Hi, we've got a customer for a walking trainer. They rent therapy equipment to clinics, and they want a wheeled frame that lifts a patient who can't stand, gives them somewhere to rest their forearms, and walks their legs for them with two powered legs. Expect 100 a year. The units get knocked about in vans, wiped with disinfectant and reset several times a day by people who didn't read the manual, so one therapist must adjust everything without tools.

Patients weigh up to 100 kg, stand 1.60 to 1.85 m tall and need 350 to 400 mm between the legs of the machine at the hips. They start on a backless stool 500 mm high and end up standing. Hips and knees must bend to 90 degrees, and the hip must go 15 degrees behind upright. Walking is slow, about 40 steps a minute with the knee bending 60 degrees, and the toes mustn't drop. Allow 500 N on a forearm rest, 250 N of forward pull on a hand grip, 500 N on a foot support and 300 N against the back of a thigh. Patient and therapist both need to be able to stop it, and with a dead battery the patient still has to come down.

It has to roll through a 900 mm clear doorway, stay under 1.8 m long and 130 kg, and leave at least 500 mm open in front so the therapist can get in. No mains while someone is in it: 24 V on board, 1,000 W of motors in all, and two hours of training on a charge. We're a small machine-building shop, good with metal. We can pay for hard tooling for two shapes at most, and there are only a couple of fitters to put it together.

## Design

**What has to be carried, and where**

The patient is 1,000 N. With about 40 kg of moving machine, the lift sees roughly 1,400 N. Seated on a 500 mm stool, the hip joint is near 590 mm. Standing in the longest setting, the machine needs 1,029 mm from hip to floor. So the hips must travel from below 590 to above 1,029 mm, and the patient's weight hangs well ahead of whatever lifts it.

My first choice is where the lift stands. Two columns beside the hips would give the shortest load path. But at its widest setting each leg's shell reaches 185 + 55 + 87.5 = 328 mm from the centre. Even 100 mm columns outside that make 855 mm, which leaves 22 mm a side in the doorway and no room for the therapist. I put one column behind the patient and leave the front open. The price is a lever: the column's spine stands 735 mm behind the hips.

The spine is a 150 x 50 x 3 steel tube. The patient bends it with 735 N m, about 35 MPa below the shelf that bears the lift screw. It stands on a 200 x 50 x 3 crossmember. A plate welded into each end of that tube leads its twist into the side rails, which are lower than the tube. The rails are 60 x 30 x 3 in S355. The front wheels carry two thirds of the patient, so each rail sees 333 N x 1.04 m = 346 N m at the crossmember, or 71 MPa. Its front end also gives about 8 mm, and S355 doesn't help with that. I accept the spring to keep the rails low between patient and therapist.

The front wheels are rigid, have the brakes and stand 472 mm ahead of the hips. The rear ones swivel. A 250 N pull on a grip at its highest, 1.39 m, tips with 350 N m. The patient's weight alone, hanging about 20 mm ahead of the hips, holds about 450 N m against it.

**Raising a patient, and getting one down**

A self-locking trapezoidal screw is tempting because it can't run back. But a 400 W motor through 3:1 would lift only about 1,500 N with it at a 5 mm lead and 35 % efficiency, hardly more than the load. A 20 x 5 ball screw gives 3,900 N at 83 mm/s, so I take that and put a spring-applied brake on the motor. A worn brake or a slipped coupling would drop the patient, so the screw itself needs a second one that can stop and hold the load alone, and that shuts by itself when the screw outruns the motor. The carriage runs on four blocks on two 20 mm rails. The blocks are 165 mm apart and take about 2.4 kN each from the overhang. The rail seats are milled after welding, since a welded spine won't be straight enough.

With no power, a hand crank that hangs behind the column's cap winds the screw down against the brake. I estimate 40 N at the handle, plus the second brake's drag, still to be worked out. From standing to the stool takes up to 88 turns, which is slow but sure.

**Legs that walk**

One drive serves both hips and both knees. A linear actuator on a lever loses its arm at the ends of travel. Over 105 degrees of hip motion a 60 mm lever shrinks to 37 mm, so 78 N m would need 2,100 N in the rod, with the lever sticking out at the joint. I choose a coaxial module: a 60 mm frameless motor and a size 20 strain-wave gear of 160:1. That gives 0.32 x 160 x 0.7 = 36 N m rated, 92 N m peak for the gear, and 159 degrees a second. At 40 steps a minute the knee bends and straightens in about 1.65 s, which peaks at 114 degrees a second.

I estimate 107 N m at the hip for the heaviest patient's leg held straight and level, 39 of it from the machine's own leg. At 25 degrees forward that is 45 N m, above the rated torque but only for a moment. A level thigh with the shank hanging asks 78 N m. So the hip doesn't lift a patient's straight leg to level: the controller has to bend the knee first.

A crossed-roller ring in each link's head carries the leg. A hardened pin in a milled track stops the joint 3 degrees past each end of its range, except at the straight knee, where it stops exactly. Each link has the pin hole of its own side only, so a tired fitter can't build the stop backwards.

Powered ankles would add two more 150 W motors. Four joints and the lift already make 4 x 150 + 400 = 1,000 W. The ankle is therefore passive, with 20 degrees each way, and a preloaded spring holds up the toes with about 5 N m.

**Fitting the next patient**

Thigh and shank each have a flat slider in a guide, with an index pin every 10 mm: 370 to 470 and 415 to 515 mm. Rubber pads drag on the slider with about 50 N to hold the machine's lower leg when the pin is pulled. It weighs about as much, so they may need more squeeze: to be weighed. One handwheel turns a left-and-right screw that moves both legs together.

The patient sits in two leg straps on a padded belt. The belt hangs from keepers above the hips, and a second time from the back plate.

**What gets made how**

At 100 a year, structure is sawn, laser-cut and welded. The legs' links and sliders are milled from 7075, and joint parts are turned. Column and base covers are rolled from sheet, and small curved covers are sintered nylon. The two tools go to the thigh and shank shells. Each is symmetric, so one shape serves left and right, 200 a year. They have 2.5 mm walls and 1.5 degrees of draft.

**Power, wires and fitters**

A 25.2 V, 20 Ah pack sits low in one base housing, with the computer, lift drive and power board in the other. Two stop buttons behind the column and one behind each grip drop two contactors, and all five brakes close; the lift's second one must close with them. A held button lifts the leg brakes from a reserve pack. The charging plug parks in an interlock socket, so the drives can't start on the charger. A trunk cable hangs in a loop to the carriage, and each leg's lead passes outside its joints with slack.

The base is welded and coated first, then the column, lift screw, boom and arm brackets go on. Electronics and covers follow, then the pelvis. Legs are built on the bench and hung next, each on four M6 screws, and the harness goes on last. For service the hip cover comes off, the belt keeper is unscrewed with its strap still in it, the lead is unplugged and the leg follows, so the rental firm can swap one.

**Check against the brief**

- Patient of 100 kg: lift met, 3,900 N against 1,400. With 400 mm between the legs the side straps lean about 52 degrees. Keepers 6 mm thick would reach about 230 MPa with both straps sharing, and about 460, close to yield, with one strap alone. A patient who leans over can do that, so the keepers are 10 mm thick: 460 x 0.36 = 166 MPa. The back hangers hold the belt a second time. The side straps have one length, so wider settings need the belt let out as well. The harness still needs a proof load.
- Height 1.60 to 1.85 m: met. At 0.245 of height the thigh is 392 to 453 mm; knee to sole at 0.285, less the ankle pivot's 31, is 425 to 496, which leaves 19 for a shoe.
- 350 to 400 mm at the hips: met, 300 to 440 between the keepers.
- Stool to standing: missed, though the height is met, hips from 525 to 1,075 mm between limit switches. Seated, the thigh supports lie about 100 mm under the hip axis, so the stool must end behind them; getting on and off is to be tested. That leaves the patient on the stool's front edge, so the supports must latch on by hand once the patient hangs clear, come off again before the patient is let down, and still bear 300 N. What the latch hooks on to, and how a hand reaches it beside the thigh, have to be worked out.
- Joint range: met, 100 degrees of flexion at hip and knee, 20 of extension at the hip. The heaviest patient's thigh can be held level only briefly, at 78 N m.
- Walking pace: speed met; motor heating to be tested.
- Toes held up: met, about 5 N m against under 2 from foot, shoe and footplate.
- Forearm rest, 500 N: met, about 90 MPa at the lead hole in the beam with the load at the pad's front end, against 170 for 6063-T6. The sleeve sees 62 at its weld, where 6061 softens to about 110.
- Grip, 250 N: met, about 320 N in the post's more loaded screw with the hand at mid-grip; an M4 bears about 5,000.
- Foot support, 500 N: met on paper for a single load, 101 MPa in the 24 mm neck above the ankle and 169 with the load at the toes, against about 500 for 7075-T6. Not shown for daily walking: the neck meets its boss in a sharp step, which needs a fillet and a fatigue sum.
- Thigh, 300 N: met with the support screwed on, about 52 MPa of 240 at its screw holes; the latch is still to be checked.
- Stopping and lowering: missed until the screw has its second brake. The stop buttons and the crank are provided, but that brake's torque, what trips it, its place on the screw and its drag on the crank have to be worked out; crank force to be tested.
- Adjustment without tools: met for leg lengths, hip width and straps. Missed for the forearm rests, which ride with the hips and have no setting of their own. Their tops lie 302 mm above the hip axis, a hanging elbow 160 to 185, so they need a lower, adjustable mount.
- Doorway: met, 810 mm over the rails and about 833 with the parked charging lead. With the rear casters turned outward their wheels reach 375 + 30 + 40 = 445 mm from the middle, 890 in all, which leaves 5 mm a side. Brake pedals on them would make it 958, and shorter ones would be out of reach under the rails, so the brakes are on the front wheels. Hanging free, the charging lead would reach 470 mm, and 470 + 445 = 915 is too wide. A clip on the right rail holds it at about 428 and leaves its last 170 mm free for the charger.
- Length: met, about 1,604 mm with the brake pedals ahead of the front wheels.
- Front opening: met, 580 mm.
- Mass: budget 100 kg; counting every screw and cable may bring it to 115. To be weighed.
- 24 V and 1,000 W: met.
- Two hours: to be tested. 504 Wh allows 250 W on average.
- Vans and disinfectant: not shown. The cuffs and harness are drawn as fabric and need a wipeable coating, the PC-ABS shells a soak test under load, and the frame tie-down points and a sum for van shocks.

Three more points stay open. The ankle pivot lies 31 mm above the insole, some 35 lower than a human ankle, so the shin shifts about 12 mm in its cuffs at 20 degrees: to be tried, and the pivot raised if it chafes. Holding an empty leg out level exceeds the rated torque, so it is for short moves only. And with long legs the heel can reach the column when the hip is back and the knee bent, so the controller must limit the two together. That limit isn't in the model yet, and how a fault in it is caught has to be worked out.

The model that follows has neither the second lift brake nor the latch of the thigh supports. Please don't put a patient in it before both are done, the joint limit that keeps the heels off the column works and its faults are caught, the harness has held its proof load and the crank has been tested.

design.py (build123d, millimetres) builds the pieces and their assembly, and ends with product, the parts list, where each made piece names the folder of its shop programs. Part 1 of 5:

FILE: design.py
"""Lower-limb rehabilitation trainer: a wheeled frame with a lifting column, two forearm rests and two powered legs."""

import math
from collections import defaultdict
from contextlib import contextmanager

from build123d import *


# The patient looks toward -y; the origin lies on the floor under the middle of the hip axis. Side -1 is the patient's right.
RIGHT, LEFT = -1, 1
SIDES = {RIGHT: "right", LEFT: "left"}
PITCH = {3: 0.5, 4: 0.7, 5: 0.8, 6: 1.0, 8: 1.25, 10: 1.5}  # ISO metric coarse
CLEAR = {3: 3.4, 4: 4.5, 5: 5.5, 6: 6.6, 8: 9, 10: 11}  # ISO 273 medium
SINK = {3: 6, 4: 7.5, 5: 9.5, 6: 11, 8: 14}  # counterbores for ISO 4762
DOWEL_PRESS, DOWEL_SLIP, STOP_PRESS, PIN_PRESS = 3.98, 4.02, 5.98, 11.97  # reamed, for dowels of 4, 6 and 12
TOP_SEAT, RING_SEAT, BUSH_SEAT, ANKLE_SEAT = 21.01, 76, 10, 14  # bearings 6801, whose outer ring slides, and RA6008; H7 for bushes 8 x 10 and 12 x 14
BUSH_OVERSIZE, ANKLE_BUSH_BORE = 0.03, 12.09  # bushes are drawn as sold; fitted, the ankle's close to E10, which runs on an m6 dowel
TUBE_WALL, TUBE_R = 3, 4
SKIN = 2.5  # wall of the plastic covers

# Base
CASTER_H, WHEEL_D, WHEEL_W, TRAIL = 100, 80, 30, 30
CASTER_PLATE, CASTER_HOLES = (66, 100, 4), (40, 70)
FRONT_CASTER_Y, REAR_CASTER_Y = -472, 940
RAIL_X, RAIL_W, RAIL_H, RAIL_FRONT, RAIL_REAR = 375, 60, 30, -400, 1055
RAIL_TOP, RAIL_COVER_T = CASTER_H + RAIL_H, 1.5
NOSE_FRONT, NOSE_BOLTS = -520, (-382, -322)
TONGUE_W, TONGUE_H, TONGUE_L = 51, 23.5, 95
COWL_REAR, COWL_SCREWS = -272, (-420, -490)
COWL_SIDE = [(COWL_REAR, 0), (COWL_REAR, 2), (-385, 44, 200), (-506, 61, 18), (NOSE_FRONT + 1, 0)]
COLUMN_Y = 668
CROSS_W, CROSS_H, CROSS_L = 200, 50, 2 * RAIL_X - RAIL_W
DECK = CASTER_H + CROSS_H
VENT_X, VENT_Z = 315, 12
END_PLATE_T, END_PLATE_PLAY = 3, 0.6  # a plate in each end of the crossmember, which stands above the rail, leads its torque into the rail
SEAT_X, SEAT_BAR, SEAT_BOLTS = 100, (30, 180, 12), (-70, 25, 72)
HOUSING_TOP, HOUSING_END, HOUSING_LEAN, HOUSING_WALL, PANEL_T, PANEL_WALL = 285, 373, 10, 2, 14, 3
HOUSING_FLANK = [(CROSS_W / 2 + HOUSING_WALL, RAIL_TOP + RAIL_COVER_T), (CROSS_W / 2 + HOUSING_WALL, DECK + 4, 40), (88, HOUSING_TOP, 22)]
HOUSING_SECTION = [(-y, *rest) for y, *rest in HOUSING_FLANK] + HOUSING_FLANK[::-1]
HOUSING_NOTCH, LEAD_HOLE = (282, 300), 18  # each way for a cable passes its plug, and takes a slit grommet
HOUSING_SCREWS, HOUSING_SCREW_Z = (190, 310), 139
SOCKET_AT, BUTTON_AT, LEAD_PORT, PANEL_NUT_T = (20, 100), (-50, 85), (344, 176), 4
# Units on the deck: middle, size, and the distance between the screws in their two ears
BATTERY = ((245, 0), (150, 140, 115), 158)
COMPUTER = ((-215, -44), (100, 76, 45), 88)
LIFT_DRIVE = ((-305, -44), (55, 76, 32), 88)
POWER_BOARD, POWER_BOARD_AT, BOARD_T, BOARD_EDGE, BOARD_LIFT = (150, 72), (-250, 52), 1.6, 4.5, 5
POWER_PLUGS = {"battery": (-63, 0), "button": (-56, -28), "lift": (-32, -28), "computer": (-6, -28), "pendant": (16, -28), "stop": (32, -28), "low": (47, -28),
               "high": (62, -19), "reset": (62, -8), "trunk": (58, 5), "contactors": (58, 19)}

# Column
COLUMN_W, COLUMN_D, COLUMN_R, COLUMN_TOP, COVER_T, CAP_H = 296, 196, 25, 1450, 1.2, 33
COVER_BOTTOM, SEAM = DECK + 1, 0.5
HOUSING_START = COLUMN_W / 2 + SEAM
SLOT_W, SLOT_R, SLOT_BOTTOM, NOTCH_TOP = 74, 6, 555, 215
SLOTS = ((SLOT_BOTTOM, COLUMN_TOP + 20), (DECK - 20, NOTCH_TOP))  # for the arms, and for the cables
COVER_SCREWS = [390 + 185 * k for k in range(6)]
POST, POST_Y = 10, 50
POST_X = COLUMN_W / 2 - COVER_T - POST / 2
TRIM_X, TRIM_W, TRIM_T, TRIM_SCREWS = 68, 16, 3, (250, 750, 1400)
POSTS = [(x * POST_X, y * POST_Y) for x in SIDES for y in (-1, 1)] + [(x * TRIM_X, COVER_T + POST / 2 - COLUMN_D / 2) for x in SIDES]
PLATE_T = 10
FOOT_Z = DECK + SEAT_BAR[2]
POST_BOTTOM, POST_TOP = FOOT_Z + PLATE_T, COLUMN_TOP - PLATE_T
SPINE_W, SPINE_D, SPINE_WALL, SPINE_R, SPINE_Y, HEAD_T = 150, 50, 3, 6, 710, 8
HEAD_SCREWS, CAP_SCREWS = (110, 22), (210, 120)
STOP_X, STOP_Z, STOP_HOLE, CORD_AT, CORD_HOLE = 105, 1390, 22.3, (65, 1135), 16  # stop buttons
KEY_Z, KEY_HOLE = 1330, 19.4  # the buttons for reset and for brake release
PENDANT, PENDANT_AT = (17, 42, 90), (18, 1478)
CRANK_HEX, CRANK_THROW, CRANK_STEM, CRANK_WEB = 6, 100, 60, (12, 6)  # with 39 N it winds the lift down against its brake; it hangs on a magnet behind the cap
# Units on the spine's flanks, like those on the deck, and where each sits: side, y and height
CONTACTOR, FUSE_BLOCK, RESERVE = ((0, 0), (38, 60, 50), 72), ((0, 0), (38, 70, 32), 82), ((0, 0), (38, 70, 52), 82)
SPINE_UNITS = [("Contactor", CONTACTOR, LEFT, 735, 280), ("Contactor", CONTACTOR, LEFT, 735, 375), ("Reserve pack", RESERVE, LEFT, 735, 480), ("Fuse block", FUSE_BLOCK, RIGHT, 730, 330)]
# The trunk rises in clamps on the spine, and hangs from there in a loop of 7.5 diameters' radius to a clamp on the carriage
TRUNK_D, TRUNK_Y, TRUNK_CLIPS, TRUNK_DROP, TRUNK_ARCH_Z, TRUNK_LOOP_Z = 10.5, 716, (560, 920), (-134, 753), 965, 740
TRUNK_POST, TRUNK_POST_L, CLAMP_T, CLAMP_REACH = (-88, 1075), 50, 1.5, 12
FOLD, FOLD_DEPTH = 24, 11  # pitch of the bellows when drawn out

# Lift
LIFT_DOWN, LIFT_UP, LIFT_LEAD, SCREW_Y = 480, 90, 5, 618  # from buffer to buffer; the limit switches act 10 short of them
LIFT_RPM, LIFT_RATIO = 3000, 3
GUIDE_RAIL_X, GUIDE_RAIL_L, RAIL_PITCH = 50, 900, 60
RAIL_PAD, RAIL_SEAT, RAIL_SHOULDER, BUFFER_SEAT = (25, 8), 5, 4, 22.5  # flat bar; milling leaves the seat, and a shoulder for the rail's edge
RAIL20 = dict(w=20, h=17.5, screw=5, seat=9, block=(44, 77, 30), holes=(32, 36), thread=6)  # HGR20 with HGH20CA
RAIL15 = dict(w=15, h=15, screw=4, seat=9.7, block=(34, 61, 28), holes=(26, 26), thread=5)  # HGR15 with HGH15CA
BLOCK_Z, CARRIAGE_SINK = (1095, 1260), 5.2
GUIDE_RAIL_Z = (sum(BLOCK_Z) + LIFT_UP - LIFT_DOWN) / 2
BUFFER_L = GUIDE_RAIL_L - RAIL_PITCH - (BLOCK_Z[1] - BLOCK_Z[0] + RAIL20["block"][1] + LIFT_UP + LIFT_DOWN)
SHELF_Z, SHELF_W, SHELF_T, SHELF_FRONT, GUSSET, GUSSET_X = 440, 138, 10, 576, (60, 100, 6), 66
MOTOR_PCD, MOTOR_PILOT = 70, 50  # 60 mm servo flange
THRUST_Z, THRUST, COUPLING_SCREWS = 67, (15, 35, 16), ((6, 16), (5, 44))  # bearing 3202; flat and height of each set screw
LIFT_BELL = [(22, -5), (24.98, -5, 0.5), (24.98, 0), (41, 0, 0.5), (41, 10, 0.5), (26, 10), (26, 88, 0.5), (17.49, 88, 0.5), (17.49, THRUST_Z), (15.5, THRUST_Z), (15.5, 61), (22, 61)]
CIRCLIP_Z, CIRCLIP, CIRCLIP_GROOVE = THRUST_Z + THRUST[2], (37, 3.4, 1.5), 1.6  # DIN 472 35 x 1.5: it keeps the bearing in when the lift presses down
SWITCH_Z, SWITCH_PORTS, SPINE_OUTLET_Z = (580, 1390), (620, 1350), 215
SWITCH_PORT, SPINE_OUTLET = 12.5, 20
CARRIAGE_W, CARRIAGE_T, CARRIAGE_Z = 200, 20, (1055, 1305)
CARRIAGE_Y = SPINE_Y - RAIL_SEAT - RAIL20["block"][2] - CARRIAGE_T
BOOM, BOOM_FLANGE, BOOM_BOLTS, BOOM_PORTS = 80, (100, 150), (72, 120), (285, 605)
SPLITTER, SPLITTER_Z = ((0, 0), (48, 52, 24), 64), 1262
NUT_D, NUT_L, NUT_FLANGE, NUT_PCD = 36, 51, (58, 44, 10), 47  # ball nut 20 x 5 to DIN 69051
NUT_PAD, CELL_D, CELL_H, CELL_PCD = 52, 50, 25, 38

# Forearm rests
ARM_X, ARM_Z, ARM_FRONT, ARM_REAR = 335, 1215, -483, 560
SLEEVE_W, SLEEVE_H, SLEEVE_FRONT, SLEEVE_SPAN, NUT_PLATE_Y, NUT_PLATE = 70, 40, 420, CASTER_HOLES, 500, (52, 86, 6)  # one nut plate serves arms and rear casters
SLEEVE_BOLTS = [(x * SLEEVE_SPAN[0] / 2, NUT_PLATE_Y + y * SLEEVE_SPAN[1] / 2) for x in SIDES for y in (-1, 1)]
SLEEVE_Z = ARM_Z - TUBE_WALL + SLEEVE_H / 2
COLLAR_PLAY, COLLAR_LEAD_IN = 0.6, 0.5  # the collar's spigot in the raw tube; polyurethane glue fills the gap
ARM_FLANGE, ARM_BOLTS, ARM_PORT_Y, SLEEVE_PORT_Y, SLEEVE_PORT = (80, 140, 10), (-35, 35), 688, 650, 16
ARM_LUG, ARM_LUG_X, ARM_LUG_BOLTS = (40, 12), 80, (-58, 0, 58)  # the flange's lug lies on the carriage's face
LEAD_OUT_Y, LEAD_IN_Y, LEAD_WAY = 375, 590, 12
GRIP_STOP_Y, GRIP_STOP_HOLE = -412, 16.2  # a 16 mm stop button behind each grip
PAD_Y, PAD_W, PAD_L, PAD_H, PAD_R, PAD_EDGE, PAD_BOARD_T, VINYL_T = -20, 80, 725, 52, 15, 13, 12, 1
PAD_SCREWS, PAD_BORDER_Z = (-280, 0, 280), 22
GRIP_Y, GRIP_BAR, GRIP_L, GRIP_FOOT, GRIP_SCREW = -456, 22.2, 102, 5, 18  # 22.2 mm handlebar
GRIP_POST = [(6, 0), (25, 0, 0.5), (25, GRIP_FOOT, 0.5), (GRIP_BAR / 2, GRIP_FOOT), (GRIP_BAR / 2, 119, 0.5), (6, 119)]
KNOB_D, KNOB_RING_H, KNOB_DOME_H = 39, 17, 28

# Pelvis: all but the side arms
PELVIS_Z, PELVIS_Y, PELVIS = 1150, 225, (432, 110, 15)
WIDTH_IN, WIDTH_OUT, WIDTH_LEAD = 15, 55, 3
WIDTH_RAIL_Z, WIDTH_RAIL_L, WIDTH_BLOCK_X, WIDTH_NUT_X, WIDTH_NUT = 38, PELVIS[0], 115.5, 131, (30, 30, 26)
WIDTH_SCREW_Y = PELVIS_Y - 14
END_BLOCK, END_BLOCK_SCREW = (15, 54, 26), 19
END_BLOCK_X = WIDTH_NUT_X + WIDTH_NUT[0] / 2 + WIDTH_OUT + END_BLOCK[0] / 2
SPACER_D, SPACER_BORE, SPACER_L, SPACERS = 16, 8, 53, (60, 40)
SLIDER_T, SLIDER_SINK, SLIDER_X = 12, 4.2, SPACERS[0] / 2 + SPACER_D / 2 + WIDTH_IN
SLIDER_Y = PELVIS_Y - RAIL15["block"][2] - SLIDER_T
HANDWHEEL_X, WIDTH_JOURNAL = 266, 8  # the nuts of Tr12x3, 9 in the bore, pass the journals
LEG_X, HIP_Z = 185, 995  # the face between each upper link and its joint
SIDE_ARM_T, SIDE_ARM_H, SIDE_ARM_BOLTS = 20, 88, (-28, 0, 28)
BRACKET_W, BRACKET_NECK, BRACKET_R, BRACKET_RIB, BRACKET_BOLTS = 60, 52, 47, (60, 11), (30, 54)
KEEPER, KEEPER_TOP, KEEPER_BAR, KEEPER_SLOT, KEEPER_SCREWS, KEEPER_SINK = (118, 46, 10), 1274, 14, (6, 30), (172, 190), 11.2
JIG_SCREWS = (46, 56)  # they blank the holes of the jig that zeroes the hip
HIP_COVER_X, HIP_COVER_FACE, HIP_COVER_LIP = (180, 265), 34, (240, 200, 1198)
HIP_COVER_SIDE = [(0, 1066), (0, 1213), (123, 1213), (123, 1112, 20), (95, 1080, 20), (14, 1066)]
HIP_PORT, HIP_COVER_SEAM = (223, 1122), 10
LEG_CABLE_Z = 1085  # the leg's cable hangs under the pelvic plate and the handwheel at every width
HIP_COVER_HEM = 1115  # the rear wall ends square here, above the rounded corner
LUG, LUG_Z, LUG_SCREWS = (25, 16), 18, (55, 100)
BACK_PLATE, BACK_PAD, BACK_Z = (130, 400, 12), (236, 430, 15), 1320
BACK_WINDOWS = [(76, 105, 22), (76, 45, 155)]
GIRTH_AT, GIRTH_SEWN, GIRTH_BAR, GIRTH_SCREWS = (-60, 105), 22, (120, 38, 3), 96  # two girths, sewn to the back panel, are screwed to the plate under bars

# Legs. Each link is drawn about its upper joint: X runs down the link, Z outward from the patient.
THIGH, SHANK, INDEX_PITCH = 420, 455, 10  # as drawn; they are set from 370 to 470 and from 415 to 515, for patients of 1.52 to 1.92 m
HIP_LEAN, KNEE_BEND = {RIGHT: 2, LEFT: 9}, {RIGHT: 4, LEFT: 2}
HIP_RANGE, KNEE_RANGE, ANKLE_RANGE = (-20, 100), (0, 100), 20
HIP_STOPS, KNEE_STOPS = (-23, 103), (0, 103)  # where the stop pins meet: the knee cannot pass straight
BAR_T, BAR_W, HEAD_R = 10, 40, 45
LINK_T, LINK_FLOOR, LINK_WEB, LINK_RIM, LINK_RELIEF = 21, 6, 3, 11, (58, 2)
GUIDE, GUIDE_SCREWS, SLIDE_PLAY, INDEX_X, INDEX_Z = (90, 66, 15), (78, 52), 0.1, 27, -6
DRAG_PAD, DRAG_SQUEEZE, DRAG_PADS = (8, 3), 0.3, [(0, -11.5), (0, 11.5)]  # their drag of 50 N bears the lower leg while the index pin is out
CUFF_SCREWS, EYELET_HOLE, EYELET_RIM = (-8, 12), 6.1, 0.8
SHELL_RIM, SHELL_HALF, SHELL_TAPER, SHELL_DRAFT, SHELL_FLANK, SHELL_SCREW_Z = 12, 55.5, 0.056, 1.5, 18, 17
THIGH_LINK = dict(length=THIGH, travel=(-50, 50), stop=-sum(HIP_STOPS) / 2, end=302, clip=(232, 12), guide=256, screws=(58, 228), mounts=[(x, 34) for x in (62, 92, 122)],
                  crown=[(-60, 86.5), (10, 87.5), (80, 86), (150, 81), (220, 74), (290, 66), (360, 57)],
                  top=[(36, 11), (35, 31, 4), (-21, 31, 8), (-24, 52, 25), (-54, 74, 12), (-55, 90)], bottom=[(300, 11), (305, 90)])
SHANK_LINK = dict(length=SHANK, travel=(-40, 60), stop=sum(KNEE_STOPS) / 2, end=378, clip=(206, 0), guide=330, screws=(58, 298), mounts=[(x, -36) for x in (160, 200)],
                  crown=[(-40, 87), (38, 87.5), (116, 84.5), (194, 78.5), (272, 70.5), (350, 61), (428, 49)],
                  top=[(-10, 11), (-12, 54, 40), (-33, 80, 15), (-34, 92)], bottom=[(385, 11), (422, 36, 40), (425, 92)])
# The thigh shell's last stretch is a skirt on the slider, which slides into the shell as the thigh is shortened
SKIRT_CROWN, SKIRT_END, SKIRT_PLAY, SKIRT_WALL = [(292, 64), (360, 60)], [(332, 11), (355, 36, 30), (358, 90)], 0.5, 2
SKIRT_POST, SKIRT_SCREWS, SKIRT_SINK, SKIRT_STEP, SKIRT_FORK = (28, 12), (-94, -78), 3.5, 240, (266, 15)  # the link is stepped and forked for it
SKIRT_TONGUE = THIGH_LINK["travel"][1]  # it passes over the link, and keeps the skirt in the shell at the longest thigh
LINK_BAY, MOUNT_RIM = (54, 202), 28.5
SERVO_X, SERVO, SERVO_SCREWS = 86, (48, 34, 20), 46
JOINT_BOARD, JOINT_BOARD_X, CLIP_H = (76, 52), 156, 5
JOINT_PLUGS = {"drive": (-27, 8), "angle": (-27, -12), "brake": (-32, -3), "in": (0, 18), "out": (28, 8), "sole": (28, -12)}

# Joint module of hips and knees, about Z
RATIO, MOTOR_NM, MOTOR_RPM, GEAR_EFFICIENCY, GEAR_PEAK = 160, 0.32, 4250, 0.7, 92  # the cup gear of size 20 bears 40 N m rated, and this peak repeatedly
OUTPUT_PCD, DOWEL_PCD, FLEX_PCD, SPLINE_PCD, HOUSING_PCD, CAP_PCD, BRAKE_PCD, PILOT_D = 38, 48, 26, 62, 83, 67, 40, 18
# The hub's recess centres the flexspline, and six screws hold 70 N m by friction; a diamond pin, relieved along the radius, clocks it and bears the rest of the peak
DIAMOND_PIN = dict(d=4, shank=5, length=5, land=1, across=3)
DIAMOND_PRESS, DIAMOND_SINK = 4.98, 0.2  # its shank lies just under the seat, shut in between the flexspline and the upper link
RING, RING_Z, SEAL_D = (60, 76, 8), 6, (65, 72)  # crossed-roller ring RA6008
NIP = 0.2  # hub and housing stand so far off their seats, so that their screws clamp the two rings
FLEX_Z, FLEX_TOP, WAVE_Z, WALL_Z, FRONT_BEARING_Z, STATOR_Z, BELL_Z, BRAKE_Z, SHAFT_END, CAP_SEAT, CAP_TOP = 5.5, 11, 27.5, 35, 36, 45.5, 58, 64, 73.5, 68, 80.5
REAR_BEARING_Z, PRELOAD_GAP = 57, 0.6  # the front bearing locates the rotor; the rear one slides in its seat, against a wave washer
FLANGE_TOP, SENSOR_PORT_Z, MOTOR_PORT_Z, CAP_PORT_Z = 27, 24, 42.4, 69.5
PORTS, PORT_SLEEVE_L = {"Motor": (4.5, 28.5, MOTOR_PORT_Z), "Brake": (5.5, 29.3, CAP_PORT_Z), "Sensor": (3.2, 35.3, SENSOR_PORT_Z)}, 10.5  # hole, and where its sleeve starts
PORT_DEPTHS = {"Sensor": 12, "Motor": 19}  # from the rim of the housing's flange
WAVE_END, WAVE_FLAT, BRAKE_FLAT = 34.5, 4.2, 3.3
SADDLE = (38, 43, 14, 29, 50)  # radii, half width and heights of the cable saddle on the housing
STOP_R, STOP_TRACK = 43.5, (6.6, 5)  # a pin in the link meets the ends of a track
HUB = [(0, -4), (8.99, -4, 0.5), (8.99, NIP), (30.005, NIP, 0.5), (30.005, 14), (33, 14), (33, 16, 0.3), (26.5, 16, 0.3), (26.5, 6.5), (16.01, 6.5, 0.3), (16.01, FLEX_Z), (0, FLEX_Z)]
HUB_SPACER = [(30.02, 0, 0.3), (32.5, 0, 0.5), (32.5, RING_Z), (30.02, RING_Z)]
JOINT_HOUSING = [(35.02, 14, 0.5), (37.98, 14, 0.5), (37.98, LINK_T + NIP), (HEAD_R, LINK_T + NIP, 0.3), (HEAD_R, FLANGE_TOP, 0.5), (38, FLANGE_TOP), (38, BELL_Z, 0.3), (30.02, BELL_Z, 0.5),
                 (30.02, STATOR_Z), (28, STATOR_Z), (28, 41), (10.515, 41, 0.3), (10.515, FRONT_BEARING_Z), (8.75, FRONT_BEARING_Z), (8.75, WALL_Z), (35.02, WALL_Z)]
ROTOR_SHAFT = [(0, WAVE_Z), (5, WAVE_Z, 0.3), (5, WAVE_END), (6.004, WAVE_END, 0.3), (6.004, 41), (7.25, 41), (7.25, 45), (6.48, 45), (6.48, 56, 0.3), (5, 56), (5, REAR_BEARING_Z),
               (4.003, REAR_BEARING_Z), (4.003, SHAFT_END, 0.3), (0, SHAFT_END)]
BELL_SHOULDER = REAR_BEARING_Z + 5 + PRELOAD_GAP
END_BELL = [(28, 55), (30, 55, 0.5), (30, BELL_Z), (38, BELL_Z, 0.3), (38, BRAKE_Z, 0.3), (28.98, BRAKE_Z), (28.98, 65.5, 0.3), (24.05, 65.5, 0.3), (24.05, BRAKE_Z), (6.5, BRAKE_Z),
            (6.5, BELL_SHOULDER), (8.008, BELL_SHOULDER), (8.008, BELL_Z, 0.3), (28, BELL_Z)]
JOINT_CAP, CAP_R = [(29, BRAKE_Z, 0.3), (38, BRAKE_Z, 0.3), (38, CAP_TOP), (0, CAP_TOP), (0, 79), (24, 79), (29, 74)], 13

# Shin gate and foot. Cuffs and footplates are drawn in plan: x inward from the link, y forward.
SHIN_X, SHIN_BLOCK, SHIN_HINGE, SHIN_PIN, SHIN_TONGUE, SHIN_H, SHIN_SCREW = 180, (20, 24, 76, 64), (10, 66), (10, 48), 22, 56, 78
SHIN_BORE, SHIN_ROOT, SHIN_GAP, SHIN_PULL, SHIN_FACE = 6.1, 32, 0.5, 9, 100
SHIN_ARM = [(0, 34), (19, 34), (19, 81, 11), (38, SHIN_FACE, 11), (87, SHIN_FACE), (87, 107), (29, 107), (0, 78)]
SHIN_OPEN = round(2 * math.degrees(math.atan(1 + 2 * SHIN_GAP / SHIN_BLOCK[0])), 1)  # the arm's shoulder meets the block
SHIN_PLATE, SHIN_PLATE_X = (62, 50, 5), 95  # it clamps the calf cuff from within
STEM_W, TAIL_W, TAIL_L, BOSS_T, BOSS_TOP, EAR_TIP, LEDGE = 24, 16, 30, 18, 14, 22, (14, 4)  # the stem's ears land on two ledges
# The toe spring presses a plunger onto a shoulder, and so holds the foot square with 5.4 N m; the ankle spring returns it from the other way
SPRING_DROP, SPRING_D, SPRING_WIRE, SPRING_COILS, SPRING_L, SPRING_FREE = 22, 9.5, 1.2, 14, 30, 40
TOE_SPRING = dict(outer=16, wire=2.8, coils=9, fitted=46, free=55)
PLUNGER_D, PLUNGER_SEAT, PLUNGER_STROKE, TOE_SPRING_X = 12, 19.5, 8, 22.5
TOE_SPRING_END = TOE_SPRING_X + TOE_SPRING["fitted"]
SPRING_PLUNGER = [(0, TAIL_W / 2), (PLUNGER_D / 2, TAIL_W / 2, 0.5), (PLUNGER_D / 2, PLUNGER_SEAT), (8, PLUNGER_SEAT), (8, TOE_SPRING_X), (4.8, TOE_SPRING_X),
                  (4.8, TOE_SPRING_END - PLUNGER_STROKE, 1), (0, TOE_SPRING_END - PLUNGER_STROKE)]
ANKLE_T, ANKLE_GAP, ANKLE_DROP, ANKLE_CHAMFER = 22, 9.3, 34, 5
ANKLE_BUSH_Z, ANKLE_BUSH_L = 9.1, 10  # the bushes stand proud, and take the side thrust
ANKLE_SIDE = [(-45, -ANKLE_DROP), (95, -ANKLE_DROP), (93, -4), (87, 2), (42, 2, 8), (29, 16), (-29, 16), (-45, -6)]
ANKLE_BOLTS, ANKLE_BOLT_Z, ANKLE_CLAMP, ANKLE_DOWELS, ANKLE_PORT, SOLE_PORT_Y = (-32, 62), 15, (41, -9), [(-32, -8), (54, -7)], 82, -26.5
ANKLE_LID, ANKLE_LID_T, ANKLE_LID_W, ANKLE_LID_SCREW = [(58, 2), *ANKLE_SIDE[3:1:-1], (94.6, -28)], 1.2, 20, (66, -5)
FOOT_W, TOE, HEEL, FOOTPLATE_T, TREAD_T, INSOLE_T = 118, 130, 70, 6, 4, 3
FOOT_MID, SOLE_DROP = ANKLE_T + FOOT_W / 2, ANKLE_DROP + FOOTPLATE_T + TREAD_T
STRAP_TILT = 4
CUP_H, CUP_WALL, CUP_FRONT, CUP_EAR, CUP_SCREWS = 62, 4, 60, (44, 30), [(-50, 15), (50, 15), (0, 9 - HEEL)]
SOLE_SENSORS = (-30, 110)


def loop(x0, x1, y0, y1, r, ends):
    """Middle line of a band that goes round once; it starts and ends on the side y0, at the two x given."""
    return [(ends[0], y0), (x0, y0, r), (x0, y1, r), (x1, y1, r), (x1, y0, r), (ends[1], y0)]


def wrap(x0, x1, y0, y1, r, end):
    """Middle line of a cuff that goes round one and a half times: it is whole on the side x0, and laps itself on the side x1."""
    return [(end, y1), (x1, y1, r), (x1, y0, r), (x0, y0, r), (x0, y1 - LAP, r), (x1 - LAP, y1 - LAP, r - LAP), (x1 - LAP, y0 + LAP, r - LAP), (end, y0 + LAP)]


def beside(path, gap):
    """A path that runs parallel to another, gap to its left."""
    points = [Vector(*p[:2]) for p in path]
    ways = [(b - a).normalized() for a, b in zip(points, points[1:])]
    out = []
    for k, (p, corner) in enumerate(zip(points, path)):
        a, b = ways[max(k - 1, 0)], ways[min(k, len(ways) - 1)]
        q = p + Vector(-a.Y - b.Y, a.X + b.X) * (gap / (1 + a.dot(b)))
        out.append((q.X, q.Y, *(r - math.copysign(1, a.cross(b).Z) * gap for r in corner[2:])))
    return out


def doubled(line, side, corners=0, past=14):
    """A strap whose end goes round a buckle's bar and comes back on its left (1) or right (-1), so far past so many corners: to be sewn down, or as the tail that draws it tight."""
    back = beside(line, side * DOUBLED)[::-1]
    a, b = Vector(*back[corners][:2]), Vector(*back[corners + 1][:2])
    end = a + (b - a).normalized() * past
    return [*line[:-1], (*line[-1], FOLD_R), (*back[0], FOLD_R), *back[1:corners + 1], (end.X, end.Y)]


def buckled(ring_line, outside, corners, past):
    """A strap that goes round and is closed by its buckle: it starts sewn to the socket, and ends in a tail through the plug's ladder lock."""
    return doubled(doubled(ring_line[::-1], -outside)[::-1], outside, corners, past)


def bar_reach(buckle):
    """From a buckle's middle to the fold of each strap."""
    return buckle[0] / 2 - BUCKLE_BAR - WEBBING / 2


def on_belt(y, z):
    """A point of the tilted belt's side view, above the floor."""
    p = Vector(*BELT_AT) + Vector(y, z).rotate(Axis.Z, BELT_TILT)
    return p.X, p.Y


# Bands: middle line (x, y, bend radius), thickness, width, radius of the end corners
WEBBING, PADDING = 1.5, 5
LAP, DOUBLED, FOLD_R, ON_PADDING, BINDING = PADDING + 0.2, 6, 2.25, (PADDING + WEBBING) / 2, 10
CUFF_BUCKLE, STRAP_BUCKLE, BELT_BUCKLE, BUCKLE_BAR = (62, 44, 11, 38), (46, 30, 8, 25), (78, 62, 13, 50), 3  # length, width, height, webbing

# Thigh: the flap is sewn to the cuff's rear end and laps its front end by 250; the strap rings both, and is screwed to the guide with the cuff. Girth 420 to 620.
THIGH_CUFF = (loop(PADDING / 2, 137, -57, 71, 52, (79.9, 80.1)), PADDING, 135, 0)
THIGH_FLAP = (beside([(30, 71), *THIGH_CUFF[0][3:5], (50, -57)], PADDING), PADDING, 135, 25)
THIGH_BUCKLE_X, THIGH_RING = 59.5, beside(THIGH_CUFF[0], PADDING + ON_PADDING)
THIGH_STRAP = (buckled([(THIGH_BUCKLE_X - bar_reach(CUFF_BUCKLE), THIGH_RING[2][1]), (-WEBBING / 2, THIGH_RING[2][1], 26), (-WEBBING / 2, THIGH_RING[1][1], 48), THIGH_RING[4],
                        (*THIGH_RING[3][:2], 54), (THIGH_BUCKLE_X + bar_reach(CUFF_BUCKLE), THIGH_RING[2][1])], -1, 2, 75), WEBBING, 38, 0)
KNEE_WRAP = (wrap(PADDING / 2, 109, -47, 57, 46, 52), PADDING, 72, 0)  # girth up to 430
KNEE_STRAP = (beside([*KNEE_WRAP[0][:3], (50, -47)], ON_PADDING), WEBBING, 25, 0)
# Calf: the cuff is whole in front, where the shin arm holds it, and laps behind by 140; strap and tab meet in a buckle there
CALF_Y = SHIN_FACE - PADDING / 2
CALF_CUFF = ([(165 - LAP, 35), (165 - LAP, LAP - 32, 35 - LAP), (26, LAP - 32, 35), (26, CALF_Y, 35), (165, CALF_Y, 35), (165, -32, 35), (66, -32)], PADDING, 165, 0)
CALF_BUCKLE_X, CALF_RING = 95, beside(loop(26, 165, -32, CALF_Y, 35, (95, 95)), ON_PADDING)
CALF_STRAP = (doubled([(115, CALF_RING[3][1]), *CALF_RING[3:5], (CALF_BUCKLE_X + bar_reach(CUFF_BUCKLE), CALF_RING[4][1])], 1, 1, 95), WEBBING, 38, 0)
CALF_TAB = (doubled([(CALF_RING[1][0], 26), CALF_RING[1], (CALF_BUCKLE_X - bar_reach(CUFF_BUCKLE), CALF_RING[1][1])], -1), WEBBING, 38, 0)
CALF_BINDING = (beside([(26, 12), *CALF_CUFF[0][3:]], ON_PADDING), WEBBING, BINDING, 0)
SHIN_PAD = (beside([(26, 45), *[(x, CALF_Y - SHIN_PLATE[2], 35) for x in (26, 165)], (165, 45)], -(PADDING + 14) / 2), 14, 190, 15)
ANKLE_CUFF = (wrap(PADDING / 2, 103, -47, 49, 39, 48), PADDING, 82, 0)
ANKLE_RING = beside(loop(PADDING / 2, 103, -47, 49, 39, (50, 50)), ON_PADDING)
ANKLE_STRAP = (buckled([(ANKLE_RING[3][0], 1 + bar_reach(STRAP_BUCKLE)), (*ANKLE_RING[3][:2], 28), ANKLE_RING[2], ANKLE_RING[1], (*ANKLE_RING[4][:2], 28),
                        (ANKLE_RING[3][0], 1 - bar_reach(STRAP_BUCKLE))], -1, 1, 70), WEBBING, 25, 0)
THIGH_SUPPORT = ([(3, -24), (3, -77, 51), (45, -97, 56), (112, -97, 80), (152, -79)], 6, 90, 20)
SUPPORT_PAD = (beside([(3, -43), *THIGH_SUPPORT[0][1:4], (164, -73.6)], 8), 10, 116, 35)
SUPPORT_X, THIGH_CUFF_X, THIGH_FLAP_X, KNEE_WRAP_X, CALF_X = 92, 222, 247, -18, 172
THIGH_STRAP_X, ANKLE_CUFF_X = THIGH_LINK["guide"] + sum(CUFF_SCREWS) / 2, SHANK_LINK["guide"] + CUFF_SCREWS[1]
CUFF_Z, EYELET_L = -GUIDE[2] - WEBBING, PADDING + WEBBING
THIGH_EYELETS, STRAP_EYELETS = ([THIGH_LINK["guide"] + x - middle for x in CUFF_SCREWS] for middle in (THIGH_CUFF_X, THIGH_STRAP_X))
THIGH_EYELETS += [-z for z in THIGH_EYELETS]  # for both legs

BELT_HALF, BELT_R, BELT_AT, BELT_TILT, BELT_BUCKLE_X, BELT_STRAP_Z = 150.5, 90, (-23, 1200), 14, 38, -8
BELT = ([(-58, -BELT_HALF), *[(x * BELT_HALF, y * BELT_HALF, BELT_R) for x, y in ((1, -1), (1, 1), (-1, 1))], (-BELT_HALF, LAP - BELT_HALF, BELT_R), (55, LAP - BELT_HALF)], PADDING, 100, 0)
BELT_LINER = (beside(loop(-BELT_HALF, BELT_HALF, LAP - BELT_HALF, BELT_HALF, BELT_R, (-0.1, 0.1)), -PADDING), PADDING, 100, 0)
BELT_BINDING = (beside([*BELT[0][:-1], (-58.5, LAP - BELT_HALF)], -ON_PADDING), WEBBING, BINDING, 0)
BELT_OUT, BELT_IN = BELT_HALF + ON_PADDING, BELT_HALF - PADDING - ON_PADDING  # middle lines of webbing on its two faces
BELT_STRAP = (buckled([(BELT_BUCKLE_X + bar_reach(BELT_BUCKLE), -BELT_OUT), (BELT_OUT, -BELT_OUT, 76), *[(x * BELT_OUT, y * BELT_OUT, BELT_R + ON_PADDING) for x, y in ((1, 1), (-1, 1), (-1, -1))],
                       (BELT_BUCKLE_X - bar_reach(BELT_BUCKLE), -BELT_OUT)], -1, 1, 115), WEBBING, 25, 0)
# The patient sits in two leg straps, which are sewn to the belt behind and buckled to it in front; they let out to 750, and are drawn stowed
LEG_STRAP_X, LEG_BUCKLE_Z = 23, -6
LEG_STRAP = (doubled(doubled([(BELT_IN, -5), (BELT_IN, -46, 4), (LAP - BELT_IN, -46, DOUBLED + FOLD_R), (LAP - BELT_IN, LEG_BUCKLE_Z - bar_reach(CUFF_BUCKLE))], -1, 1, 250), 1, 0, 180), WEBBING, 38, 0)
LEG_TAB, SHOULDER_TAB = ((doubled([(-length, WEBBING / 2), (0, WEBBING / 2)], 1), WEBBING, width, 0) for length, width in ((28, 38), (36, 20)))
# The belt hangs by two side straps from the keepers over the hips, in the body's own line; each is a sewn loop round its keeper's top bar
KEEPER_IN, KEEPER_OUT, KEEPER_OVER, KEEPER_UNDER = LEG_X - BAR_T - KEEPER[2] - 1.5, LEG_X - BAR_T + 1.2, KEEPER_TOP + 1.2, KEEPER_TOP - KEEPER_BAR - 1.2
SIDE_STRAP = ([(BELT_OUT + WEBBING, 1156), (BELT_OUT + WEBBING, 1222, 20), (KEEPER_IN, KEEPER_OVER, FOLD_R), (KEEPER_OUT, KEEPER_OVER, FOLD_R), (KEEPER_OUT, KEEPER_UNDER, FOLD_R),
               (KEEPER_IN + 0.5, KEEPER_UNDER, FOLD_R), (BELT_OUT + 2 * WEBBING + 0.2, 1221, 20), (BELT_OUT + 2 * WEBBING + 0.2, 1185)], WEBBING, 25, 0)
HARNESS_Y = PELVIS_Y - SPACER_L - BACK_PLATE[2] - BACK_PAD[2] - PADDING
HANGER_X, HANGER_SEWN = 36, 40  # two webbing hangers hold the belt's back to the back panel
HANGER_LOW, HANGER_KNEE = (on_belt(BELT_OUT + WEBBING, z) for z in (-20, BELT[2] / 2 + 6))
BELT_HANGER = ([HANGER_LOW, (*HANGER_KNEE, 6), (HARNESS_Y - WEBBING / 2, HANGER_KNEE[1] + 25, 6), (HARNESS_Y - WEBBING / 2, HANGER_KNEE[1] + 25 + HANGER_SEWN)], WEBBING, 38, 0)
GIRTH_X = BACK_PLATE[0] / 2 + 3
GIRTH_HALF = [(GIRTH_X, BACK_PLATE[2] + WEBBING / 2, 2.5), (GIRTH_X, WEBBING / 2 - BACK_PAD[2], 2.5), (GIRTH_X + GIRTH_SEWN, WEBBING / 2 - BACK_PAD[2])]
GIRTH = ([(-x, *rest) for x, *rest in GIRTH_HALF[::-1]] + GIRTH_HALF, WEBBING, 38, 0)
SHOULDER_STRAP = ([(0, -70), (0, 27, 24), (-62, 3, 48), (-93, -130, 200), (-93, -280)], PADDING, 70, 30)
SHOULDER_LINER = (beside(SHOULDER_STRAP[0], PADDING), PADDING, 70, 30)
SHOULDER_BINDING = (beside([(-34.1, 13.8), *SHOULDER_STRAP[0][2:4], (-93, -252)], -ON_PADDING), WEBBING, 8, 0)
SHOULDER_AT, SHOULDER_SPLAY = (40, 1528), 5
# Each shoulder strap is buckled to a tail that is sewn to the belt's back, and hangs down from the buckle's ladder lock
TAIL_W_WEB, TAIL_X, TAIL_Y, TAIL_BUCKLE_Z, BELT_TAIL = 20, 53, HARNESS_Y - PADDING + SHOULDER_STRAP[0][-1][0], 1255, 110
TAIL_LINE = [on_belt(BELT_IN, 45), (*on_belt(BELT_IN, 5), 6), (TAIL_Y - WEBBING / 2, 1208, 8), (TAIL_Y - WEBBING / 2, TAIL_BUCKLE_Z - bar_reach(STRAP_BUCKLE))]
SHORT_TAIL, LONG_TAIL = ((doubled(TAIL_LINE, 1, 0, length), WEBBING, TAIL_W_WEB, 0) for length in (190, 310))
D_RING_Z, D_RING_TURN = 56, 45  # on the belt's front corners
PAD_BORDER = ([(-y, x, *r) for x, y, *r in loop(*(way * (PAD_L + VINYL_T) / 2 for way in (-1, 1)), *(way * (PAD_W + VINYL_T) / 2 for way in (1, -1)), PAD_R + VINYL_T / 2, (-340.1, -339.9))], VINYL_T, 32, 0)


# ---------------------------------------------------------------- features that the pieces share
UP, DOWN, FRONT, REAR, PLUS_X, MINUS_X = (0, 0, 1), (0, 0, -1), (0, -1, 0), (0, 1, 0), (1, 0, 0), (-1, 0, 0)
CUT = Mode.SUBTRACT
ON_BASE = (Align.CENTER, Align.CENTER, Align.MIN)


def grid(dx, dy, at=(0, 0)):
    return [(at[0] + x * dx / 2, at[1] + y * dy / 2) for x in (-1, 1) for y in (-1, 1)]


def circle_of(pcd, count, start=0):
    turns = [math.radians(start + 360 * k / count) for k in range(count)]
    return [(pcd / 2 * math.cos(a), pcd / 2 * math.sin(a)) for a in turns]


def level(points, z):
    return [(x, y, z) for x, y in points]


def runs(path, closed=False):
    """The straights (start, end) and arcs (start, middle, end) of a path whose corners (x, y, radius) are rounded."""
    points, spans = [Vector(*p[:2]) for p in path], []
    for k, (p, corner) in enumerate(zip(points, path)):
        if len(corner) < 3:
            spans.append((p,))
            continue
        a, b = (points[k - 1] - p).normalized(), (points[(k + 1) % len(points)] - p).normalized()
        half, r = math.acos(a.dot(b)) / 2, corner[2]
        spans.append((p + a * (r / math.tan(half)), p + (a + b).normalized() * (r / math.sin(half) - r), p + b * (r / math.tan(half))))
    out = []
    for span, after in zip(spans, spans[1:] + spans[:closed]):
        out += [span] * (len(span) == 3) + [(span[-1], after[0])]
    return out


def outline(path, plane=Plane.XY):
    """A closed sketch through corners (x, y) or (x, y, radius)."""
    with BuildSketch(plane) as sketch:
        with BuildLine():
            for run in runs(path, closed=True):
                ThreePointArc(*run) if len(run) == 3 else Line(*run)
        make_face()
    return sketch.sketch


def rounded(w, h, r, plane=Plane.XY, at=(0, 0)):
    with BuildSketch(plane) as sketch, Locations(at):
        RectangleRounded(w, h, r)
    return sketch.sketch


def chamfered(profile):
    """A turned profile with its chamfers (r, z, size) drawn out."""
    out = []
    for k, corner in enumerate(profile):
        p = Vector(*corner[:2])
        ends = [p + (Vector(*profile[n % len(profile)][:2]) - p).normalized() * corner[2] for n in (k - 1, k + 1)] if len(corner) > 2 else [p]
        out += [(q.X, q.Y) for q in ends]
    return out


def turn(profile, mode=Mode.ADD):
    """Revolves a profile (r, z) about Z."""
    revolve(outline(chamfered(profile), Plane.XZ), Axis.Z, mode=mode)


def block(xs, ys, zs, mode=Mode.ADD):
    with Locations((sum(xs) / 2, sum(ys) / 2, sum(zs) / 2)):
        Box(abs(xs[1] - xs[0]), abs(ys[1] - ys[0]), abs(zs[1] - zs[0]), mode=mode)


def rods(points, way, d, length, mode=Mode.ADD):
    with Locations(*[Plane(p, z_dir=way) for p in points]):
        Cylinder(d / 2, length, align=ON_BASE, mode=mode)


def holes(points, way, d, depth):
    rods(points, way, d, depth, CUT)


def drilled(points, way, d, depth):
    """Blind holes that end in a drill's point."""
    holes(points, way, d, depth)
    with Locations(*[Plane(Vector(p) + Vector(way) * depth, z_dir=way) for p in points]):
        Cone(d / 2, 0, 0.3 * d, align=ON_BASE, mode=CUT)


def tapped(points, way, size, depth):
    """Blind threads, drilled three pitches deeper."""
    drilled(points, way, round(size - PITCH[size], 1), depth + 3 * PITCH[size])
    holes(points, way, size, depth)


def sunk(points, way, size, depth, sink):
    """Counterbored holes for cap screws."""
    holes(points, way, CLEAR[size], depth)
    holes(points, way, SINK[size], sink)


def tube(plane, w, h, length, wall=TUBE_WALL, r=TUBE_R):
    """Rectangular hollow section along the plane's normal."""
    extrude(rounded(w, h, r, plane), length)
    extrude(rounded(w - 2 * wall, h - 2 * wall, r - wall, plane), length, mode=CUT)


def along_y(y, z=0):
    return Plane((0, y, z), x_dir=MINUS_X, z_dir=REAR)


def end_radii(path, r):
    """The corner radii that the two straight ends of a band have room for."""
    spans = runs(path)
    return [min(r, math.floor((span[1] - span[0]).length - 1)) for span in (spans[0], spans[-1])]


def band(path, t, width, r):
    """A strip of one thickness, bent along a path; it is symmetric about z = 0, so that it serves both sides."""
    with BuildPart() as strip:
        extrude(outline(beside(path, t / 2) + beside(path, -t / 2)[::-1]), width / 2, both=True)
        for end, radius in zip((path[0], path[-1]), end_radii(path, r)):
            if radius > 1:
                fillet([e for e in strip.edges() if abs(abs(e.center().Z) - width / 2) < 0.01 and math.dist(tuple(e.center())[:2], end) < 0.01], radius)
    return strip.part


def ring(bore, d, z0, z1):
    with BuildPart() as piece:
        turn([(bore / 2, z0), (d / 2, z0), (d / 2, z1), (bore / 2, z1)])
    return piece.part


def turned(profile):
    with BuildPart() as piece:
        turn(profile)
    return piece.part


def plate(w, h, t, r, points=(), d=0):
    with BuildPart() as piece:
        extrude(rounded(w, h, r), t)
        if points:
            holes(level(points, 0), UP, d, t)
    return piece.part


# ---------------------------------------------------------------- base
def make_rail():
    with BuildPart() as rail:
        tube(along_y(RAIL_FRONT, RAIL_H / 2), RAIL_W, RAIL_H, RAIL_REAR - RAIL_FRONT)
        holes([(0, y, 0) for y in NOSE_BOLTS], UP, CLEAR[8], TUBE_WALL)
        holes(level(grid(*CASTER_HOLES, (0, REAR_CASTER_Y)), 0), UP, CLEAR[6], TUBE_WALL)
    return rail.part


def make_rail_cover():
    return plate(RAIL_W - 1, RAIL_REAR - COWL_REAR - 1, RAIL_COVER_T, 1)


def make_nose():
    with BuildPart() as nose:
        block((-RAIL_W / 2, RAIL_W / 2), (NOSE_FRONT, RAIL_FRONT), (0, RAIL_H))
        fillet(nose.edges().filter_by(Axis.Z).group_by(Axis.Y)[0], 3)
        tip, half = RAIL_FRONT + TONGUE_L, TONGUE_W / 2
        with BuildSketch(Plane.XY.offset(TUBE_WALL)):
            Polygon((-half, RAIL_FRONT), (half, RAIL_FRONT), (half, tip - 3), (half - 3, tip), (3 - half, tip), (-half, tip - 3), align=None)
            with Locations(*[(x * half, RAIL_FRONT + 6.5) for x in SIDES]):
                Circle(6.5, mode=CUT)  # cutter relief at the shoulder
        extrude(amount=TONGUE_H)
        holes([(0, y, TUBE_WALL) for y in NOSE_BOLTS], UP, 8, TONGUE_H)
        tapped(level(grid(*CASTER_HOLES, (0, FRONT_CASTER_Y)), 0), UP, 6, 14)
        holes([(0, y, 0) for y in COWL_SCREWS], UP, CLEAR[4], RAIL_H)
        holes([(0, y, 0) for y in COWL_SCREWS], UP, SINK[5], RAIL_H - 8)
        for w, length, ends, floor in ((28, 54, COWL_SCREWS, 4), (38, 44, NOSE_BOLTS, TUBE_WALL + 4)):
            extrude(rounded(w, length, 7, Plane.XY.offset(floor), (0, sum(ends) / 2)), RAIL_H, mode=CUT)
    return nose.part


def make_cowl():
    with BuildPart() as cowl:
        extrude(outline(COWL_SIDE, Plane.YZ), RAIL_W / 2, both=True)
        fillet([e for e in cowl.edges() if abs(e.center().X) > RAIL_W / 2 - 0.1 and e.center().Z > 3], 1.8)
        room = [(COWL_REAR - 14, -1), (COWL_REAR - 14, 4), (-385, 41, 200), (-503.5, 58, 15.5), (NOSE_FRONT + 3.5, -1)]
        extrude(outline(room, Plane.YZ), RAIL_W / 2 - SKIN, both=True, mode=CUT)
        for y, height in zip(COWL_SCREWS, (47, 57)):
            rods([(0, y, 0)], UP, 11, height)
            holes([(0, y, 0)], UP, 3.4, 16)
    return cowl.part

def deck_screws(unit):
    (x, y), _, span = unit
    return [(x, y + way * span / 2) for way in (-1, 1)]


def board_holes(size, at=(0, 0)):
    return grid(size[0] - 2 * BOARD_EDGE, size[1] - 2 * BOARD_EDGE, at)


def make_crossmember():
    with BuildPart() as cross:
        tube(Plane((-CROSS_L / 2, 0, CROSS_H / 2), x_dir=REAR, z_dir=PLUS_X), CROSS_W, CROSS_H, CROSS_L)
        holes([(x * VENT_X, -CROSS_W / 2, VENT_Z) for x in SIDES], REAR, 8.5, TUBE_WALL)
        holes([(side * x, CROSS_W / 2, HOUSING_SCREW_Z - CASTER_H) for side in SIDES for x in HOUSING_SCREWS], FRONT, 3, TUBE_WALL)
        holes(level([p for unit in (BATTERY, COMPUTER, LIFT_DRIVE) for p in deck_screws(unit)], CROSS_H), DOWN, 3, TUBE_WALL)
        holes(level(board_holes(POWER_BOARD, POWER_BOARD_AT), CROSS_H), DOWN, 3, TUBE_WALL)
    return cross.part


def make_end_plate():
    inset = 2 * TUBE_WALL + END_PLATE_PLAY
    return plate(CROSS_W - inset, CROSS_H - inset, END_PLATE_T, TUBE_R - TUBE_WALL)


def make_seat_bar():
    with BuildPart() as bar:
        Box(*SEAT_BAR, align=ON_BASE)
        holes([(0, y, 0) for y in SEAT_BOLTS], UP, 10, SEAT_BAR[2])
    return bar.part


def panel_plane(side, out=0):
    """The leaning end of a base housing; its normal points outward, its y upward."""
    lean = math.radians(HOUSING_LEAN)
    return Plane((side * HOUSING_END, 0, RAIL_TOP + RAIL_COVER_T), x_dir=(0, side, 0), z_dir=(side * math.cos(lean), 0, math.sin(lean))).offset(out)


def housing_room(wall):
    room = beside(HOUSING_SECTION, -wall)
    return outline([(room[0][0], 0), *room[1:-1], (room[-1][0], 0)], Plane.YZ)


def housing_port():
    """Where the battery lead leaves the left housing, on its leaning rear wall."""
    foot, head = (Vector(LEAD_PORT[0], *p[:2]) for p in HOUSING_FLANK[1:])
    up = (head - foot).normalized()
    return Plane(foot + up * ((LEAD_PORT[1] - foot.Z) / up.Z), z_dir=(0, up.Z, -up.Y))


def base_housing(side):
    with BuildPart() as housing:
        extrude(outline(HOUSING_SECTION, Plane.YZ), RAIL_X + RAIL_W, dir=(side, 0, 0))
        extrude(housing_room(HOUSING_WALL), RAIL_X + RAIL_W, dir=(side, 0, 0), mode=CUT)
        split(bisect_by=panel_plane(side), keep=Keep.BOTTOM)
        block((0, side * HOUSING_START), (-CROSS_W, CROSS_W), (0, 2 * HOUSING_TOP), CUT)
        notch = [(0, HOUSING_FLANK[0][1]), (side * HOUSING_NOTCH[1], HOUSING_FLANK[0][1]), (side * HOUSING_NOTCH[0], DECK), (0, DECK)]
        extrude(outline(notch, Plane.XZ), CROSS_W, dir=FRONT, mode=CUT)
        wall = CROSS_W / 2 + HOUSING_WALL
        holes([(side * x, wall, HOUSING_SCREW_Z) for x in HOUSING_SCREWS], FRONT, CLEAR[3], HOUSING_WALL)
        if side == LEFT:
            holes([housing_port().origin], -housing_port().z_dir, LEAD_HOLE, HOUSING_WALL)  # way for the battery lead
    return housing.part


def make_right_housing():
    return base_housing(RIGHT)


def make_left_housing():
    return base_housing(LEFT)


def end_panel(sockets):
    """Drawn for the right side."""
    with BuildPart() as panel:
        extrude(outline(HOUSING_SECTION, Plane.YZ), RAIL_X + RAIL_W, dir=MINUS_X)
        split(bisect_by=panel_plane(RIGHT, PANEL_T), keep=Keep.BOTTOM)
        split(bisect_by=panel_plane(RIGHT), keep=Keep.TOP)
        face = panel.faces().filter_by(panel_plane(RIGHT)).sort_by(Axis.X)[0]
        fillet([e for e in face.edges() if e.center().Z > RAIL_TOP + 3], 4)
        with BuildPart(mode=CUT):
            extrude(housing_room(HOUSING_WALL + 2.5), RAIL_X + RAIL_W, dir=MINUS_X)
            split(bisect_by=panel_plane(RIGHT, PANEL_T - PANEL_WALL), keep=Keep.BOTTOM)
        with BuildPart():  # lip that enters the housing
            extrude(housing_room(HOUSING_WALL + 0.1), RAIL_X + RAIL_W, dir=MINUS_X)
            extrude(housing_room(HOUSING_WALL + 2.5), RAIL_X + RAIL_W, dir=MINUS_X, mode=CUT)
            split(bisect_by=panel_plane(RIGHT, 1), keep=Keep.BOTTOM)
            split(bisect_by=panel_plane(RIGHT, -5), keep=Keep.TOP)
            split(bisect_by=Plane.XY.offset(DECK + 25), keep=Keep.TOP)
        outside = panel_plane(RIGHT, PANEL_T)
        for (y, up), d in sockets:
            holes([outside.from_local_coords((-y, up))], -outside.z_dir, d, PANEL_T)
    return panel.part


def make_socket_panel():
    return end_panel([(SOCKET_AT, 16.4), (BUTTON_AT, 19.4)])


def make_plain_panel():
    return end_panel([])


# ---------------------------------------------------------------- column; drawn about its middle
def column_plate(t):
    """Foot and top plate fill the covers and carry the posts."""
    extrude(rounded(COLUMN_W - 2 * COVER_T, COLUMN_D - 2 * COVER_T, COLUMN_R), t)
    holes(level(POSTS, 0), UP, CLEAR[4], t)


def seat_bolts():
    return [(x * SEAT_X, y) for x in SIDES for y in SEAT_BOLTS]


def head_screws():
    return grid(*HEAD_SCREWS, (0, SPINE_Y + SPINE_D / 2 - COLUMN_Y))


def rail_holes(length):
    count = math.ceil(length / RAIL_PITCH)
    return [(k - (count - 1) / 2) * RAIL_PITCH for k in range(count)]


def make_column_foot():
    with BuildPart() as foot:
        column_plate(PLATE_T)
        holes(level(seat_bolts(), 0), UP, CLEAR[10], PLATE_T)
        extrude(rounded(116, 112, 15, at=(0, -24)), PLATE_T, mode=CUT)
        extrude(rounded(124, 30, 10, at=(0, SPINE_Y + SPINE_D / 2 - COLUMN_Y)), PLATE_T, mode=CUT)
    return foot.part


def flank(side, y, z):
    """A place on one of the spine's flanks: x forward on the right one, y along the spine."""
    return Location(Plane((side * SPINE_W / 2, y, z), x_dir=(0, side, 0), z_dir=(side, 0, 0)))


def make_spine():
    """Its front face is y = 0."""
    with BuildPart() as spine:
        tube(Plane((0, SPINE_D / 2, POST_BOTTOM)), SPINE_W, SPINE_D, POST_TOP - HEAD_T - POST_BOTTOM, SPINE_WALL, SPINE_R)
        holes([(x * GUIDE_RAIL_X, 0, GUIDE_RAIL_Z + z) for x in SIDES for z in rail_holes(GUIDE_RAIL_L)], REAR, 6.5, SPINE_WALL)  # room for the screws' tips
        holes([(x * 11, 0, z) for x in SIDES for z in SWITCH_Z], REAR, 3, SPINE_WALL)
        holes([(0, 0, z) for z in SWITCH_PORTS], REAR, SWITCH_PORT, SPINE_WALL)
        holes([(-SPINE_W / 2, SPINE_D / 2, SPINE_OUTLET_Z)], PLUS_X, SPINE_OUTLET, SPINE_WALL)
        holes([(-SPINE_W / 2, TRUNK_Y + CLAMP_REACH - SPINE_Y, z) for z in TRUNK_CLIPS], PLUS_X, 5, SPINE_WALL)
        for _, sizes, side, y, z in SPINE_UNITS:
            holes([(side * SPINE_W / 2, y - SPINE_Y, z + up) for _, up in deck_screws(sizes)], (-side, 0, 0), 3, SPINE_WALL)
    return spine.part


def make_rail_pad():
    """Drawn about its rail. The two seats are milled in one set-up after welding, in line with the shelf's bore."""
    edge = RAIL20["w"] / 2
    with BuildPart() as pad:
        block((-edge - RAIL_SHOULDER, RAIL_PAD[0] - edge - RAIL_SHOULDER), (-GUIDE_RAIL_L / 2, GUIDE_RAIL_L / 2), (0, RAIL_PAD[1]))
        block((-edge, RAIL_PAD[0]), (-GUIDE_RAIL_L, GUIDE_RAIL_L), (RAIL_SEAT, RAIL_PAD[1]), CUT)
        holes([(0, y, 0) for y in rail_holes(GUIDE_RAIL_L)], UP, 5, RAIL_SEAT)
    return pad.part


def make_spine_head():
    with BuildPart() as head:
        add(plate(SPINE_W, SPINE_D, HEAD_T, SPINE_R, grid(*HEAD_SCREWS), 6))
        extrude(rounded(84, 30, 10), HEAD_T, mode=CUT)
    return head.part


def make_shelf():
    """Drawn about the lift screw."""
    with BuildPart() as shelf:
        front, rear = SHELF_FRONT - SCREW_Y, SPINE_Y - SCREW_Y
        edge = [(SHELF_W / 4, front, 15), (SHELF_W / 2, rear - GUSSET[0] - 5, 15), (SHELF_W / 2, rear)]
        extrude(outline(edge + [(-x, *rest) for x, *rest in edge[::-1]]), SHELF_T, dir=UP)
        holes([(0, 0, 0)], UP, MOTOR_PILOT, SHELF_T)
        holes(level(circle_of(MOTOR_PCD, 4, 45), 0), UP, CLEAR[5], SHELF_T)
    return shelf.part


def make_gusset():
    w, h, t = GUSSET
    with BuildPart() as gusset:
        extrude(outline([(8, 0), (w, 0), (w, 10), (10, h), (0, h), (0, 8)]), t, dir=UP)
    return gusset.part


def post(screws):
    with BuildPart() as bar:
        block((-POST / 2, POST / 2), (-POST / 2, POST / 2), (POST_BOTTOM, POST_TOP))
        tapped([(0, 0, POST_BOTTOM)], UP, 4, 13)
        tapped([(0, 0, POST_TOP)], DOWN, 4, 13)
        holes([(-POST / 2, 0, z) for z in screws], PLUS_X, 4, POST)
    return bar.part


def make_side_post():
    return post(COVER_SCREWS)


def make_front_post():
    return post(TRIM_SCREWS)


def make_top_plate():
    with BuildPart() as top:
        column_plate(PLATE_T)
        holes(level(head_screws(), 0), UP, CLEAR[6], PLATE_T)
        holes(level(grid(*CAP_SCREWS), 0), UP, CLEAR[4], PLATE_T)
        holes([(0, SCREW_Y - COLUMN_Y, 0)], UP, TOP_SEAT, PLATE_T)
        for side in SIDES:
            extrude(rounded(100, 84, 12, at=(side * 76, -4)), PLATE_T, mode=CUT)
    return top.part
